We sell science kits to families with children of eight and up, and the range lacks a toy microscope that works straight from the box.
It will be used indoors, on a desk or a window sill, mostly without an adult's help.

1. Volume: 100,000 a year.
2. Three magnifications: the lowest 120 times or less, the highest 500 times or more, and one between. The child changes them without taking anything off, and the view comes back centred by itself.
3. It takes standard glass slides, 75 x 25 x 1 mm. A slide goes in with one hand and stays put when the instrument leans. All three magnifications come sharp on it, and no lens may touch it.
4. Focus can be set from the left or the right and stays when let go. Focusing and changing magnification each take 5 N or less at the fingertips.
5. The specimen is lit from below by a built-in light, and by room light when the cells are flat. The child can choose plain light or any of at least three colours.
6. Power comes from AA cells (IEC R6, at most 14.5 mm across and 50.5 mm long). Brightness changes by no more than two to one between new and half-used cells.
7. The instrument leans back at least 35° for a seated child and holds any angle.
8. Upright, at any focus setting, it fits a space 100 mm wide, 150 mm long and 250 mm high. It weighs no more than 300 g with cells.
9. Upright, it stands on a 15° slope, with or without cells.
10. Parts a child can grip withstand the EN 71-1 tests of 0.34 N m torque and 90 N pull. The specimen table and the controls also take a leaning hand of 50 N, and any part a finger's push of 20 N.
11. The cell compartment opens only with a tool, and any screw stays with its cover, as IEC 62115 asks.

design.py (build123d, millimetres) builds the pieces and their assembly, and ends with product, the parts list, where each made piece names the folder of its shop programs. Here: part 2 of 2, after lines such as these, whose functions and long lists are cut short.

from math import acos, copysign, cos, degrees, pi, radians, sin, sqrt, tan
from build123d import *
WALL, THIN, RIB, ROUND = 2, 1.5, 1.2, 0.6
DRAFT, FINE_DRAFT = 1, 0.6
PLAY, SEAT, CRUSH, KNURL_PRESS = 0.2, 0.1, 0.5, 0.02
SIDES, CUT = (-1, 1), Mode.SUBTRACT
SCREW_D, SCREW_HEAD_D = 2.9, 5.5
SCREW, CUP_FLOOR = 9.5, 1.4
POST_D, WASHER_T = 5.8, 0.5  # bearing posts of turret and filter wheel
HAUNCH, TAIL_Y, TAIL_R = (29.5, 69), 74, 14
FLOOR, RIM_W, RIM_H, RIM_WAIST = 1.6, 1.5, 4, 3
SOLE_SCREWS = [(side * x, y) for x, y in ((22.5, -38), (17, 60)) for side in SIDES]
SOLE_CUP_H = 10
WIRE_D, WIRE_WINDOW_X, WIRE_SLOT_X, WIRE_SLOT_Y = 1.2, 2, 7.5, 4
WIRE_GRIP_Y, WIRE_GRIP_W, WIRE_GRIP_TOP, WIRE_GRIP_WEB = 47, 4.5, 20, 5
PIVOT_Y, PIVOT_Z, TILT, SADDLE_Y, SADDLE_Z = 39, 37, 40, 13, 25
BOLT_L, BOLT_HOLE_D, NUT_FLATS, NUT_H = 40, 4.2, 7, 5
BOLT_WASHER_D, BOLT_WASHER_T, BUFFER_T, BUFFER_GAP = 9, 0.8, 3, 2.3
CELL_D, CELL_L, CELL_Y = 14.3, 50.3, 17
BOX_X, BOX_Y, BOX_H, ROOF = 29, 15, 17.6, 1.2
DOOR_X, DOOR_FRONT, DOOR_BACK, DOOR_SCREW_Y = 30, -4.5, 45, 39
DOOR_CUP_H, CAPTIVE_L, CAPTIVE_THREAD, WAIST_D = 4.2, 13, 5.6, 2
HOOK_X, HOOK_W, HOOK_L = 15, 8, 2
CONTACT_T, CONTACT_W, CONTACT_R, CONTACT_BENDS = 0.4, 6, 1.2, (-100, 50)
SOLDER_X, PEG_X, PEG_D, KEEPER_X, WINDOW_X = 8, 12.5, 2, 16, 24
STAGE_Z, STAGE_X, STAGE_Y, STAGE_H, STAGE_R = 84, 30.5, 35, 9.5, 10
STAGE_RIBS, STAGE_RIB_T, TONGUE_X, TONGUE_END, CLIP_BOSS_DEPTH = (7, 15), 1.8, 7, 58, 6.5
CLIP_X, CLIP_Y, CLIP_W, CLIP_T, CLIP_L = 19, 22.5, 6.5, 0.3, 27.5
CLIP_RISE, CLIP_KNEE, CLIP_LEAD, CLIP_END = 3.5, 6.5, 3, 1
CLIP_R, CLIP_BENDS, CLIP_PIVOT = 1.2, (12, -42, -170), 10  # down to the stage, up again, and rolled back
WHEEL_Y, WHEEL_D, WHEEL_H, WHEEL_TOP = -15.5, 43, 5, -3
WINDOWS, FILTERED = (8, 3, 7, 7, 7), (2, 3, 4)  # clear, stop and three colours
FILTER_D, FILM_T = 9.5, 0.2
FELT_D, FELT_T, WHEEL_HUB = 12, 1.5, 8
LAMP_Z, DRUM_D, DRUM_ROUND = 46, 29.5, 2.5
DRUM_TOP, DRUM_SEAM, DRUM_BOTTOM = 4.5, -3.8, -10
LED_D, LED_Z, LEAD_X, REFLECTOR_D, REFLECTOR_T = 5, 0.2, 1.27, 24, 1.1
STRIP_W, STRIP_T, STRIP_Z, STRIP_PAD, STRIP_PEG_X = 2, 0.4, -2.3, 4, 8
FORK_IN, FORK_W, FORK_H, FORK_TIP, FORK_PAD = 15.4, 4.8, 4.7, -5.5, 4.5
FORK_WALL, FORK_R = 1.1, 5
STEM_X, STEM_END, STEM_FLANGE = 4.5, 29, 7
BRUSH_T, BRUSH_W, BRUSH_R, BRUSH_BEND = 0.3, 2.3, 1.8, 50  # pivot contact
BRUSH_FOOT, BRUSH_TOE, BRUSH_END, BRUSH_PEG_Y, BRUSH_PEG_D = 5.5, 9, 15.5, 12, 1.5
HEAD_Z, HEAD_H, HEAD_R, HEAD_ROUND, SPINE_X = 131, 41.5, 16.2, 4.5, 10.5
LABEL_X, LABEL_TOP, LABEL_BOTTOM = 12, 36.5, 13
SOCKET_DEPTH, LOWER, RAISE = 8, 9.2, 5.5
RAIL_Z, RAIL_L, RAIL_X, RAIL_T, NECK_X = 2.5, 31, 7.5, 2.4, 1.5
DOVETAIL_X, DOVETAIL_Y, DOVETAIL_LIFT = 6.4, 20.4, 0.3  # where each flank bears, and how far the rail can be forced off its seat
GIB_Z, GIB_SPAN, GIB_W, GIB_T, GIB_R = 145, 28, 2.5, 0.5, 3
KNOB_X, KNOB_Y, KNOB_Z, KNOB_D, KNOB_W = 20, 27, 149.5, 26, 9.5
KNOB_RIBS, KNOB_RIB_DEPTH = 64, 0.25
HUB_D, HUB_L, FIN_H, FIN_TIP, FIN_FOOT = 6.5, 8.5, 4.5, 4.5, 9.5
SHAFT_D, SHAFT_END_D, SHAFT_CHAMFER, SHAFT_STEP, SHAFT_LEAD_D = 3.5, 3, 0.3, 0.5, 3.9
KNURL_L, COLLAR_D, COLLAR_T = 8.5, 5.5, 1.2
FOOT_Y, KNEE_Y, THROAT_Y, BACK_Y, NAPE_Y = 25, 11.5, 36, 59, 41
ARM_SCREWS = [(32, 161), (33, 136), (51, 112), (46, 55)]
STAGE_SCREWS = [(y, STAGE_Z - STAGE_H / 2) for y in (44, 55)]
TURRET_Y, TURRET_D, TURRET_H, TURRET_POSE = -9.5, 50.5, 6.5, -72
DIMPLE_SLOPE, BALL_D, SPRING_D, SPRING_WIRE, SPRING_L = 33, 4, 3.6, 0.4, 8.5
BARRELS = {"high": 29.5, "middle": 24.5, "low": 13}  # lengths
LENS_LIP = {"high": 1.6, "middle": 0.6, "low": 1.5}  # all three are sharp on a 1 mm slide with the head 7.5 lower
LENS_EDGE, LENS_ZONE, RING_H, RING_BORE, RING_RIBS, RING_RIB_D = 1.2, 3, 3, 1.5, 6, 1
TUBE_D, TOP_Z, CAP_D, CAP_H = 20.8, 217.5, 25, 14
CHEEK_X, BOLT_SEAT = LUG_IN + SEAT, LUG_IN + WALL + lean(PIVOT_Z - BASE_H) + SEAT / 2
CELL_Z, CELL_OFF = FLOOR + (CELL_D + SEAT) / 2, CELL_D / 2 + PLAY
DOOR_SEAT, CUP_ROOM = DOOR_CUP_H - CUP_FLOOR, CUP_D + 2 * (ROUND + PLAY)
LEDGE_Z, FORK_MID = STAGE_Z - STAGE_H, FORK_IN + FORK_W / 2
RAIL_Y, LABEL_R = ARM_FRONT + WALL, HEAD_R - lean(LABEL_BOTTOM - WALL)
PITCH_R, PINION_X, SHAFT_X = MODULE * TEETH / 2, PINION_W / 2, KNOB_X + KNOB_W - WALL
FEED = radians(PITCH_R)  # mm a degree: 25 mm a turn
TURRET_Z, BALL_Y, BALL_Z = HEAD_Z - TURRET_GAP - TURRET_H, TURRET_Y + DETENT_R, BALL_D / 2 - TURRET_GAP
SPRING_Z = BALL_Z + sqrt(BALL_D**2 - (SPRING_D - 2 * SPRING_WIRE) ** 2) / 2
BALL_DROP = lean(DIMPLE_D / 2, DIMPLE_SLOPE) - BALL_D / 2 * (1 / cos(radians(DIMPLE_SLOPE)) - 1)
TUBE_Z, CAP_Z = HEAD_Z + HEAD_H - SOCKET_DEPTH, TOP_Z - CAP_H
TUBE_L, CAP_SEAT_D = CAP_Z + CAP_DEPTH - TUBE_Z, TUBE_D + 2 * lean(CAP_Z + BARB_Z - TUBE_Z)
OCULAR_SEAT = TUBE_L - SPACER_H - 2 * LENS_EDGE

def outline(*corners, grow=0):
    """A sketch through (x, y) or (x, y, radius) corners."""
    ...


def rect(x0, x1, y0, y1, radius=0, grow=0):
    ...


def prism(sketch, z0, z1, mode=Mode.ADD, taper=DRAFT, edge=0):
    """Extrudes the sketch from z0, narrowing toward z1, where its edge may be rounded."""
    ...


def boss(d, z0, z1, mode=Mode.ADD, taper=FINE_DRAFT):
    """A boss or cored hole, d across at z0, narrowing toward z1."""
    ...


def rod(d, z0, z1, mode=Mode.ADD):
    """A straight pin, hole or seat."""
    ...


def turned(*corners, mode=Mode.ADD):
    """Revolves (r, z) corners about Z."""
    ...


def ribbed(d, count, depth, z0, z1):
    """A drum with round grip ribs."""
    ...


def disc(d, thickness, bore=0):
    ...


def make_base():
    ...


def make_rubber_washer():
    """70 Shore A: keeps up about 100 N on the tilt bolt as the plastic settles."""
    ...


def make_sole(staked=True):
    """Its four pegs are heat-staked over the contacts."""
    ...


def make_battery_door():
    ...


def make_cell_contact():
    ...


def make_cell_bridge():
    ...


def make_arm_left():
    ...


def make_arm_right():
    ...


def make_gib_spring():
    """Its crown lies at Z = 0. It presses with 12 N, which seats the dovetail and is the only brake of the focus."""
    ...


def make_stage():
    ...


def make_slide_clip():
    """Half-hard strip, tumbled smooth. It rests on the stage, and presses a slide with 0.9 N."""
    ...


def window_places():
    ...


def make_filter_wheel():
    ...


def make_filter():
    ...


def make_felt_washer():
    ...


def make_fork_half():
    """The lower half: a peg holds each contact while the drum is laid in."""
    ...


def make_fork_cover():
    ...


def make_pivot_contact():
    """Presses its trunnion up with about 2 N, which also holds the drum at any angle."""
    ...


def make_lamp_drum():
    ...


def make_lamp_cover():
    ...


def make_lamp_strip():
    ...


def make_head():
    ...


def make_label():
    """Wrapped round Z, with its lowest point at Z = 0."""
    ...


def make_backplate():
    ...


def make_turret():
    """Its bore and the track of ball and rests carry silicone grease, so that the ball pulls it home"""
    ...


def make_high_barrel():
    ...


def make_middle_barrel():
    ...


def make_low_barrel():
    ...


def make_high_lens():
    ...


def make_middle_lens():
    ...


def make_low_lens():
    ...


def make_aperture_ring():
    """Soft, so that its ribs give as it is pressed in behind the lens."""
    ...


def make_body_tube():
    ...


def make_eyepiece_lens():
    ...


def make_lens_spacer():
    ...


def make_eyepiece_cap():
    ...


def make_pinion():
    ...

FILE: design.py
def shaft_profile():
    """A thinner end for each knob, and a collar that the pinion is pressed up to."""
    r, thin, step = SHAFT_D / 2, SHAFT_END_D / 2, SHAFT_X - KNURL_L - SHAFT_STEP
    end = [(r, step - SHAFT_STEP), (thin, step), (thin, SHAFT_X - SHAFT_CHAMFER), (thin - SHAFT_CHAMFER, SHAFT_X), (0, SHAFT_X)]
    collar = [(r, -PINION_X - COLLAR_T), (COLLAR_D / 2, -PINION_X - COLLAR_T), (COLLAR_D / 2, -PINION_X), (r, -PINION_X)]
    return [(x, -z) for x, z in end[::-1]] + collar + end


def make_focus_shaft():
    """The cross knurls for the knobs, 3.2 over their crests, pass freely through pinion and bearings; the pinion's straight knurl is 3.7."""
    with BuildPart() as shaft:
        turned(*shaft_profile())  # knurls at their mean diameter
    return shaft.part


def make_focus_knob():
    """The shaft bottoms in the hub, and its knurl lies where the fins brace it."""
    r, ceiling = KNOB_D / 2, KNOB_W - WALL
    with BuildPart(mode=Mode.PRIVATE) as fins:
        with PolarLocations(0, 2, angular_range=180):
            prism(rect(-r, r, -THIN / 2, THIN / 2), ceiling, -FIN_H, taper=FINE_DRAFT)
        turned((0, -FIN_H), (FIN_TIP, -FIN_H), (FIN_FOOT, 0), (FIN_FOOT + PLAY, ceiling), (0, ceiling), mode=Mode.INTERSECT)
    with BuildPart() as knob:
        ribbed(KNOB_D, KNOB_RIBS, KNOB_RIB_DEPTH, 0, KNOB_W)
        turned((r - 2, KNOB_W + 1), (r + 1, KNOB_W + 1), (r + 1, KNOB_W - 2), mode=CUT)
        boss(KNOB_D - 2 * WALL, 0, ceiling, CUT)
        add(fins.part)
        boss(HUB_D, ceiling, -HUB_L)
        boss(SHAFT_LEAD_D, -HUB_L, ceiling - KNURL_L, CUT)
        rod(SHAFT_END_D - KNURL_PRESS, -HUB_L, ceiling, CUT)
    return knob.part


# Bought parts
def cross_recess(d, top):
    with Locations(Plane.XZ, Plane.YZ):
        prism(outline((-0.55 * d, top), (0.55 * d, top), (0.15 * d, top - 0.5 * d), (-0.15 * d, top - 0.5 * d)), -0.12 * d, 0.12 * d, CUT, 0)


def pointed_shank():
    return (0, -SCREW), (0.3, -SCREW), (SCREW_D / 2, 2.3 - SCREW)


def pan_screw(*shank):
    with BuildPart() as screw:
        turned(*shank, (SCREW_HEAD_D / 2, 0), (SCREW_HEAD_D / 2, 2.4, 1), (0, 2.4))
        cross_recess(SCREW_D, 2.4)
    return screw.part


def make_tapping_screw():
    return pan_screw(*pointed_shank(), (SCREW_D / 2, 0))


def make_captive_screw():
    r, waist, start = SCREW_D / 2, WAIST_D / 2, CAPTIVE_THREAD - CAPTIVE_L
    return pan_screw((0, -CAPTIVE_L), (waist, -CAPTIVE_L), (r, 1 - CAPTIVE_L), (r, start), (waist, start), (waist, 0))


def make_tilt_bolt():
    with BuildPart() as bolt:
        turned((0, -BOLT_L), (2, -BOLT_L, 0.4), (2, 0), (4, 0), (4, 3.1, 1.6), (0, 3.1))
        cross_recess(4, 3.1)
    return bolt.part


def make_lock_nut():
    with BuildPart() as nut:
        with BuildSketch():
            RegularPolygon(NUT_FLATS / 2, 6, major_radius=False, rotation=90)
        extrude(amount=3.2)
        boss(6.6, 3.2, NUT_H, taper=15)
        Hole(2)
    return nut.part


def make_cell():
    with BuildPart() as cell:
        turned((0, 0), (CELL_D / 2, 0, 0.4), (CELL_D / 2, CELL_L - 1.2, 0.4), (0, CELL_L - 1.2))
        rod(5.1, 0, CELL_L)
    return cell.part


def make_led():
    with BuildPart() as led:
        turned((0, 0), (2.9, 0), (2.9, 1), (2.5, 1), (2.5, 8.6, 2.4), (0, 8.6))
        with Locations([(side * LEAD_X, 0, -2) for side in SIDES]):
            Box(0.5, 0.5, 4)
    return led.part


def make_resistor():
    with BuildPart() as resistor:
        Cylinder(1.2, 6.3)  # size 0207
        rod(0.6, -8, 15)
    return resistor.part


if __name__ == "__main__":
    across = Plane.YZ.location  # a piece's Z runs to the right
    head, stage, lamp = Pos(0, 0, HEAD_Z), Pos(0, 0, STAGE_Z), Pos(0, 0, LAMP_Z)
    shaft, pivot = across * Pos(KNOB_Y, KNOB_Z), across * Pos(PIVOT_Y, PIVOT_Z)
    turret, wheel = Pos(0, TURRET_Y, TURRET_Z) * Rot(0, 0, TURRET_POSE), stage * Pos(0, WHEEL_Y, WHEEL_TOP)
    flip, about = Rot(180, 0, 0), Rot(0, 0, 180)
    sockets = {power: turret * Rot(0, 0, -120 * k) * Pos(-TURRET_Y, 0) for k, power in enumerate(BARRELS)}
    seats = {power: sockets[power] * Pos(0, 0, LENS_LIP[power] - length) for power, length in BARRELS.items()}
    films = [wheel * window_places()[k] * Pos(0, 0, -FILM_T - SEAT) for k in FILTERED]
    clips = [stage * Pos(side * CLIP_X, CLIP_Y, CLIP_RISE) for side in SIDES]
    front_cell, rear_cell, tag_z = CELL_Y - CELL_OFF, CELL_Y + CELL_OFF, BOX_H + CONTACT_T

    resistor_y, lead_z = CELL_Y + BOX_Y + 6, tag_z + 0.3
    screw, washer = make_tapping_screw(), disc(7, WASHER_T, 3.2)
    cell, contact, brush, strip = make_cell(), make_cell_contact(), make_pivot_contact(), make_lamp_strip()
    clip, knob, film, ring, ocular = make_slide_clip(), make_focus_knob(), make_filter(), make_aperture_ring(), make_eyepiece_lens()

    assembly = Compound(children=[
        make_base(),  # Base-1
        make_sole(),  # Sole-1
        make_battery_door(),  # Battery door-1
        Pos(CELL_L / 2, front_cell, CELL_Z) * Rot(0, -90, 0) * cell,  # Cell-1
        Pos(-CELL_L / 2, rear_cell, CELL_Z) * Rot(0, 90, 0) * cell,  # Cell-2
        *[Pos(0, y, BOX_H) * contact for y in (front_cell, rear_cell)],  # Cell contact
        Pos(0, CELL_Y, BOX_H) * about * make_cell_bridge(),  # Cell bridge-1
        Pos(SOLDER_X, resistor_y, lead_z) * Rot(90, 0, 0) * make_resistor(),  # Resistor-1
        across * make_arm_left(),  # Arm left-1

        across * make_arm_right(),  # Arm right-1
        pivot * flip * Pos(0, 0, BOLT_SEAT + BUFFER_GAP + BOLT_WASHER_T) * make_tilt_bolt(),  # Tilt bolt-1
        pivot * flip * Pos(0, 0, BOLT_SEAT + BUFFER_GAP) * disc(BOLT_WASHER_D, BOLT_WASHER_T, 4.3),  # Bolt washer-1
        pivot * Pos(0, 0, -BOLT_SEAT - BUFFER_GAP) * make_rubber_washer(),  # Rubber washer-1
        pivot * Pos(0, 0, BOLT_SEAT) * make_lock_nut(),  # Lock nut-1
        stage * make_stage(),  # Stage-1
        *[place * clip for place in clips],  # Slide clip
        wheel * make_filter_wheel(),  # Filter wheel-1
        stage * Pos(0, WHEEL_Y, -WALL - FELT_T) * make_felt_washer(),  # Felt washer-1
        films[0] * film,  # Blue filter-1
        films[1] * film,  # Green filter-1
        films[2] * film,  # Red filter-1
        lamp * make_fork_half(),  # Fork half-1
        lamp * Rot(0, 180, 0) * make_fork_cover(),  # Fork cover-1
        *[lamp * Pos(side * FORK_MID, BRUSH_END) * Rot(0, 0, -90) * brush for side in SIDES],  # Pivot contact
        lamp * make_lamp_drum(),  # Lamp drum-1
        lamp * make_lamp_cover(),  # Lamp cover-1
        *[lamp * Pos(0, 0, STRIP_Z) * Rot(0, 0, turn) * strip for turn in (180, 0)],  # Lamp strip
        lamp * Pos(0, 0, LED_Z) * make_led(),  # LED-1
        lamp * Pos(0, 0, DRUM_BOTTOM + THIN) * flip * disc(REFLECTOR_D, REFLECTOR_T),  # Reflector-1
        shaft * make_focus_shaft(),  # Focus shaft-1
        shaft * make_pinion(),  # Pinion-1
        Plane((-DOVETAIL_X, DOVETAIL_Y, GIB_Z), (0, 0, 1), (-1, 1, 0)).location * make_gib_spring(),  # Gib spring-1
        *[shaft * Rot(0, 0, -30) * Rot(turn, 0, 0) * Pos(0, 0, KNOB_X) * knob for turn in (180, 0)],  # Focus knob
        head * make_head(),  # Head-1
        head * Pos(0, -LABEL_R, LABEL_BOTTOM) * Rot(-FINE_DRAFT, 0, 0) * Pos(0, LABEL_R) * make_label(),  # Label-1
        head * make_backplate(),  # Backplate-1
        head * Pos(0, BALL_Y, SPRING_Z) * disc(SPRING_D, SPRING_L, SPRING_D - 2 * SPRING_WIRE),  # Detent spring-1
        head * Pos(0, BALL_Y, BALL_Z) * Sphere(BALL_D / 2),  # Detent ball-1
        turret * make_turret(),  # Turret-1
        sockets["high"] * make_high_barrel(),  # High barrel-1
        sockets["middle"] * make_middle_barrel(),  # Middle barrel-1
        sockets["low"] * make_low_barrel(),  # Low barrel-1
        seats["high"] * make_high_lens(),  # High lens-1
        seats["middle"] * make_middle_lens(),  # Middle lens-1
        seats["low"] * make_low_lens(),  # Low lens-1
        *[seat * Pos(0, 0, LENS_EDGE) * ring for seat in seats.values()],  # Aperture ring
        Pos(0, 0, TUBE_Z) * make_body_tube(),  # Body tube-1
        Pos(0, 0, TUBE_Z + OCULAR_SEAT) * ocular,  # Eyepiece lens-1
        Pos(0, 0, TUBE_Z + OCULAR_SEAT + LENS_EDGE) * make_lens_spacer(),  # Lens spacer-1
        Pos(0, 0, TUBE_Z + TUBE_L) * flip * ocular,  # Eyepiece lens-2
        Pos(0, 0, CAP_Z) * make_eyepiece_cap(),  # Eyepiece cap-1
        *[Pos(x, y, SOLE_CUP_H - CUP_FLOOR) * flip * screw for x, y in SOLE_SCREWS],  # Sole screw
        *[across * Pos(y, z, CUP_FLOOR) * screw for y, z in ARM_SCREWS],  # Arm screw
        *[across * Pos(y, z, TONGUE_X + CUP_FLOOR) * screw for y, z in STAGE_SCREWS],  # Stage screw
        *[place * Pos(0, 0, CLIP_T) * screw for place in clips],  # Clip screw
        Pos(0, DOOR_SCREW_Y, DOOR_SEAT) * flip * make_captive_screw(),  # Door screw-1
        turret * flip * washer,  # Washer-1
        turret * flip * Pos(0, 0, WASHER_T) * screw,  # Turret screw-1
        wheel * flip * Pos(0, 0, WHEEL_HUB) * washer,  # Washer-2
        wheel * flip * Pos(0, 0, WHEEL_HUB + WASHER_T) * screw,  # Wheel screw-1
    ])

    def made(material, finish, *names, **more):
        return {name: {"folder": name.lower().replace(" ", "_"), "material": material, "finish": finish, **more} for name in names}

    def tapping(name, start, end):
        return {"bought": name, "material": "steel", "finish": "chrome",
                "threads": [{"male": True, "d": SCREW_D, "pitch": -1.1, "from": [0, 0, -start], "to": [0, 0, -end]}]}

    def copies(name, count):
        return [f"{name}-{k + 1}" for k in range(count)]

    def put(way, travel, *names):
        return {"put": list(names), "from": way, "travel": travel}

    def wire(side, colour, *start):
        """From the battery box to a pivot contact, with a loop in the base to take the sole off and one in the arm for the tilt."""
        x, bar = 0.7 * side, FOOT_Y - FORK_W / 2
        return {"d": WIRE_D, "finish": f"{colour} plastic", "through": [
            *[["base", point, way] for point, way in start], ["base", [side * SOLDER_X, resistor_y + 8, lead_z], back],
            ["base", [side * SOLDER_X, WIRE_GRIP_Y + WIRE_GRIP_WEB, lead_z], back], ["base", [side * SOLDER_X, TAIL_Y - 7, CELL_Z + 3], down],
            ["base", [x, TAIL_Y - 17, RIM_H + 1], front], ["base", [x, WIRE_GRIP_Y, BOX_H - 2], up], ["base", [x, PIVOT_Y, SADDLE_Z], up],
            ["arm", [x, PIVOT_Y - 8, PIVOT_Z], up], ["arm", [x, PIVOT_Y - 1, LAMP_Z + 1], up], ["arm", [x, PIVOT_Y - 4, LAMP_Z + 4], front],
            ["arm", [x, STEM_END - 1, LAMP_Z], front], ["arm", [side * STEM_X, bar, LAMP_Z], [side, 0, 0]],
            ["arm", [side * (FORK_IN - FORK_R), bar, LAMP_Z], [side, 0, 0]], ["arm", [side * FORK_MID, BRUSH_END - 1, LAMP_Z + BRUSH_T / 2], front]]}

    up, down, left, right, front, back = [0, 0, 1], [0, 0, -1], [-1, 0, 0], [1, 0, 0], [0, -1, 0], [0, 1, 0]
    yellow, black, silver = "#fcc02a plastic", "#1d1a1a plastic", "aluminium"  # the silver is aluminium-flake paint
    powers, filters = ("High", "Middle", "Low"), ["Blue filter-1", "Green filter-1", "Red filter-1"]
    barrels, objectives = [f"{power} barrel-1" for power in powers], [f"{power} lens-1" for power in powers]
    product = {
        "name": "Toy microscope",
        "yearly": 100000,
        "pieces": {
            **made("ABS", yellow, "Base", "Arm left", "Arm right", "Head", "Filter wheel"),
            **made("ABS", black, "Sole", set=True),
            **made("ABS", black, "Battery door", "Stage", "Fork half", "Fork cover", "Lamp drum", "Lamp cover", "Backplate", "Turret", "Body tube", "Lens spacer"),
            **made("PP", black, "Eyepiece cap"),
            **made("TPE", black, "Aperture ring"),
            **made("ABS", silver, "Focus knob", "High barrel", "Middle barrel", "Low barrel"),
            **made("acrylic", "clear", "High lens", "Middle lens", "Low lens", "Eyepiece lens"),
            **made("acetal (POM)", "white plastic", "Pinion"),
            **made("cold-heading steel C10C", "zinc steel", "Focus shaft"),
            **made("stainless steel 304", "stainless steel", "Detent spring"),
            **made("phosphor bronze", "nickel", "Cell contact", "Cell bridge", flexible=True),
            **made("stainless spring steel 301", "nickel", "Pivot contact", flexible=True),
            **made("stainless spring steel 301", "stainless steel", "Gib spring", "Slide clip", flexible=True),
            **made("brass C260", "nickel", "Lamp strip"),
            **made("rubber NBR", "black rubber", "Rubber washer"),
            **made("felt", "black felt", "Felt washer"),
            **made("PET", "#c8c6c2 plastic", "Label"),
            **made("PET", "blue clear", "Blue filter", folder="filter"),
            **made("PET", "green clear", "Green filter", folder="filter"),
            **made("PET", "red clear", "Red filter", folder="filter"),
            **{name: {"bought": f"TAPPING {SCREW_D}x{SCREW}"} for name in ("Sole screw", "Arm screw", "Stage screw", "Clip screw", "Turret screw", "Wheel screw")},
            "Door screw": tapping(f"captive tapping screw ST{SCREW_D}x{CAPTIVE_L}, waisted shank, flat end, pan head, cross recess",
                                  CAPTIVE_L - CAPTIVE_THREAD, CAPTIVE_L),
            "Washer": {"bought": "ISO7089 M3"},
            "Tilt bolt": {"bought": f"ISO7045 M4x{BOLT_L}"},
            "Bolt washer": {"bought": "ISO7089 M4"},
            "Lock nut": {"bought": "ISO10511 M4"},
            "Detent ball": {"bought": f"BALL {BALL_D}"},
            "Cell": {"bought": "CELL AA", "grams": 23},
            "LED": {"bought": "LED 5", "finish": "clear"},  # white, 2.85 V at 15 mA
            "Resistor": {"bought": "fusible resistor 10 ohm 1 W, axial", "finish": "tan paint", "grams": 0.2},  # holds a short to 0.3 A
            "Reflector": {"bought": f"matt white ABS disc {REFLECTOR_D} x {REFLECTOR_T}, self-adhesive", "material": "ABS", "finish": "white plastic", "grams": 0.5},
        },
        "bodies": {
            "base": ["Base-1"],
            "arm": ["Arm left-1", "Arm right-1", "Stage-1", "Gib spring-1", "Felt washer-1", "Washer-2", "Wheel screw-1", "Fork half-1", "Fork cover-1",
                    *copies("Arm screw", 4), *[copy for name in ("Stage screw", "Slide clip", "Clip screw", "Pivot contact") for copy in copies(name, 2)]],
            "knobs": ["Focus shaft-1", "Pinion-1", *copies("Focus knob", 2)],
            "head": ["Head-1", "Label-1", "Backplate-1", "Detent spring-1", "Washer-1", "Turret screw-1", "Body tube-1", "Lens spacer-1",
                     "Eyepiece cap-1", *copies("Eyepiece lens", 2)],
            "turret": ["Turret-1", *barrels, *objectives, *copies("Aperture ring", 3)],
            "ball": ["Detent ball-1"],
            "wheel": ["Filter wheel-1", *filters],
            "lamp": ["Lamp drum-1", "Lamp cover-1", "LED-1", "Reflector-1", *copies("Lamp strip", 2)],
        },
        "joins": [
            ["Resistor-1", "Cell contact-2", "solder"], *[["Sole-1", copy, "stake"] for copy in ("Cell bridge-1", *copies("Cell contact", 2))],
            *[["LED-1", copy, "solder"] for copy in copies("Lamp strip", 2)],
            # ABS is joined with solvent cement; reflector and label have an adhesive back; a filter is glued by its rim only
            ["Lamp cover-1", "Lamp drum-1", "glue"], ["Reflector-1", "Lamp cover-1", "glue"], ["Fork cover-1", "Fork half-1", "glue"],
            ["Backplate-1", "Head-1", "glue"], ["Label-1", "Head-1", "glue"], *[[copy, "Filter wheel-1", "glue"] for copy in filters],
            ["Body tube-1", "Head-1", "glue"], *[[copy, "Turret-1", "glue"] for copy in barrels], ["Eyepiece cap-1", "Body tube-1", "snap"],
            *[[copy, "Focus shaft-1", "press"] for copy in ("Pinion-1", *copies("Focus knob", 2))],
            *[[*pair, "press"] for pair in zip(copies("Aperture ring", 3), barrels)],
        ],
        "joints": [
            {"name": "tilt", "type": "hinge", "on": "base", "moves": "arm", "at": [0, PIVOT_Y, PIVOT_Z], "axis": left, "range": [0, TILT],
             "holds_by": ["Base-1", "Arm right-1"]},
            {"name": "knob", "type": "hinge", "on": "arm", "moves": "knobs", "at": [0, KNOB_Y, KNOB_Z], "axis": left, "range": [-LOWER / FEED, RAISE / FEED],
             "holds_by": ["Gib spring-1", "Head-1"]},
            {"name": "focus", "type": "slide", "on": "arm", "moves": "head", "at": [0, RAIL_Y + RAIL_T / 2, KNOB_Z], "axis": up, "range": [-LOWER, RAISE],
             "holds_by": ["Gib spring-1", "Head-1"]},
            {"name": "turret", "type": "hinge", "on": "head", "moves": "turret", "at": [0, TURRET_Y, TURRET_Z + TURRET_H / 2], "axis": up,
             "holds_by": ["Detent ball-1", "Turret-1"]},
            {"name": "detent", "type": "slide", "on": "head", "moves": "ball", "at": [0, BALL_Y, HEAD_Z + BALL_Z], "axis": up, "range": [-BALL_DROP, 0]},
            {"name": "filter", "type": "hinge", "on": "arm", "moves": "wheel", "at": [0, WHEEL_Y, STAGE_Z + WHEEL_TOP - WHEEL_H / 2], "axis": up,
             "holds_by": ["Felt washer-1", "Filter wheel-1"]},
            {"name": "lamp", "type": "hinge", "on": "arm", "moves": "lamp", "at": [0, 0, LAMP_Z], "axis": right, "holds_by": ["Pivot contact-1", "Lamp strip-1"]},
        ],
        "stops": [*[{"joint": "tilt", "at": end, "between": ["Arm left-1", "Base-1"]} for end in (0, TILT)],
                  *[{"joint": "focus", "at": end, "between": ["Head-1", "Arm left-1"]} for end in (-LOWER, RAISE)]],
        "couples": [{"follows": "focus", "drive": "knob", "ratio": FEED, "between": ["Head-1", "Pinion-1"]}],
        "followers": [{"joint": "detent", "between": ["Detent ball-1", "Turret-1"], "toward": -1}],
        # A clip bends along its whole leaf as a slide lifts it, so that its tip swings about a point a third of the way out
        "limbs": [{"name": f"clip {k}", "of": f"Slide clip-{k}", "box": [[-CLIP_W, -CLIP_L - 1, -2 * CLIP_RISE], [CLIP_W, -CLIP_PIVOT, CLIP_RISE]],
                   "at": [side * CLIP_X, CLIP_Y - CLIP_PIVOT, STAGE_Z + CLIP_RISE - 3 * PLAY], "axis": left, "range": [0, 7]}
                  for k, side in enumerate(SIDES, 1)],
        "springs": [{"copy": "Detent spring-1", "from": ["ball", [0, BALL_Y, HEAD_Z + SPRING_Z]], "to": ["head", [0, BALL_Y, HEAD_Z + SPRING_Z + SPRING_L]]}],
        # The switch: each contact meets its strip while the lamp faces up, and rides on the bare trunnion when the reflector does.
        "bends": [[f"Pivot contact-{k}", other] for k in (1, 2) for other in ("Lamp drum-1", f"Lamp strip-{k}")],
        "cables": [wire(1, "red"),
                   wire(-1, "black", ([SOLDER_X, front_cell, tag_z], left), ([-1, CELL_Y, lead_z], back), ([-1, CELL_Y + BOX_Y, lead_z], back))],
        # Wires, resistor and contacts are soldered on a jig and go in with the fork. The cell contacts at their far ends
        # drop through the saddle's slot as the arm goes on, and are then staked to the sole, which lies beside the base.
        "order": [
            {"group": "nosepiece", "steps": [  # the cement dries before any lens goes in
                {"put": ["Turret-1"]}, put(down, 10, *barrels), put(up, 40, *objectives), put(up, 40, *copies("Aperture ring", 3))]},
            {"group": "optics", "steps": [  # ball, rests and post are greased before the turret goes on
                {"put": ["Head-1"]}, put(down, 20, "Backplate-1"), put(up, 15, "Body tube-1"), put(down, 20, "Detent spring-1"),
                put(down, 15, "Detent ball-1"), put(down, 15, "@nosepiece"), put(down, 35, "Washer-1"), put(down, 45, "Turret screw-1"),
                put(up, 20, "Eyepiece lens-1"), put(up, 20, "Lens spacer-1"), put(up, 10, "Eyepiece lens-2"), put(up, 15, "Eyepiece cap-1"),
                put(front, 30, "Label-1")]},
            {"group": "light", "steps": [{"put": ["LED-1"]}, put(down, 5, *copies("Lamp strip", 2))]},  # soldered on a jig, away from the plastic
            {"group": "drum", "steps": [{"put": ["Lamp drum-1"]}, put(down, 15, "@light"), put(down, 10, "Lamp cover-1"), put(down, 10, "Reflector-1")]},
            {"group": "plus", "steps": [{"put": ["Cell contact-2"]}, put(up, 10, "Resistor-1")]},
            {"group": "fork", "steps": [{"put": ["Fork half-1"]}, put(up, 10, *copies("Pivot contact", 2)), put(up, 20, "@drum"), put(up, 15, "Fork cover-1")]},
            {"group": "filters", "steps": [{"put": ["Filter wheel-1"]}, put(up, 5, *filters)]},
            {"group": "table", "steps": [
                {"put": ["Stage-1"]}, put(up, 10, *copies("Slide clip", 2)), put(up, 15, *copies("Clip screw", 2)), put(down, 15, "Felt washer-1"),
                put(down, 15, "@filters"), put(down, 10, "Washer-2"), put(down, 15, "Wheel screw-1")]},
            {"group": "spindle", "steps": [{"put": ["Focus shaft-1"]}, put(right, 40, "Pinion-1")]},
            {"group": "limb", "steps": [
                {"put": ["Arm left-1"]}, put(right, 15, "Gib spring-1"), put(right, 40, "@optics"), put(right, 60, "@spindle"), put(right, 65, "@table"),
                put(right, 55, "@fork"), put(right, 40, "Arm right-1"), put(right, 40, *copies("Arm screw", 4), *copies("Stage screw", 2)),
                put(left, 25, "Focus knob-1"), put(right, 25, "Focus knob-2")]},
            {"put": ["Base-1"]}, put(up, 40, "@limb"), put(right, 30, "Lock nut-1"), put(left, 30, "Rubber washer-1"), put(left, 30, "Bolt washer-1"),
            put(left, 70, "Tilt bolt-1"),
            {"group": "battery box", "steps": [{"put": ["Sole-1"]}, put(up, 20, "Cell bridge-1", "Cell contact-1"), put(up, 20, "@plus")]},
            put(down, 25, "@battery box"), put(down, 25, *copies("Sole screw", 4)), put(down, 20, "Cell-1"), put(down, 20, "Cell-2"),
            {"put": ["Battery door-1"], "path": [[0, HOOK_L, 0], [0, 0, -10]]}, put(down, 20, "Door screw-1"),
        ],
        "show": [
            {"move": {"lamp": -135}, "seconds": 0.8}, {"move": {"lamp": 0}, "seconds": 0.7}, {"light": True, "seconds": 0.4},
            {"move": {"filter": 36, "turret": 42}, "seconds": 0.8}, {"move": {"knob": -40}, "seconds": 0.4}, {"move": {"knob": 70}, "seconds": 0.5},
            {"move": {"turret": 162}, "seconds": 0.8}, {"move": {"knob": -125}, "seconds": 0.8}, {"move": {"knob": -108}, "seconds": 0.4},
            {"move": {"tilt": 30}, "seconds": 1},
        ],

        "spec": {"size": [82, 128, TOP_Z], "grams": 250, "volts": 3,
                 "work": [{"drive": "knob", "by": "finger", "out": "focus", "travel": LOWER + RAISE}],
                 # 0.34 N m and 90 N are the torque and tension tests of EN 71-1; a hand leans with 50 N and a finger pushes with 20
                 "loads": [{"joint": "knob", "newton_metres": 0.34},
                           *[{"on": copy, "newtons": newtons, "way": way} for copy, newtons, way in (
                               ("Eyepiece cap-1", 90, up), ("High barrel-1", 90, down), ("Focus knob-1", 90, left),
                               ("Stage-1", 50, down), ("Focus knob-1", 50, down), ("Stage-1", 20, right), ("Lamp drum-1", 20, down),
                               ("Eyepiece cap-1", 20, front), ("Eyepiece cap-1", 20, right), ("High barrel-1", 20, right))]]},
    }
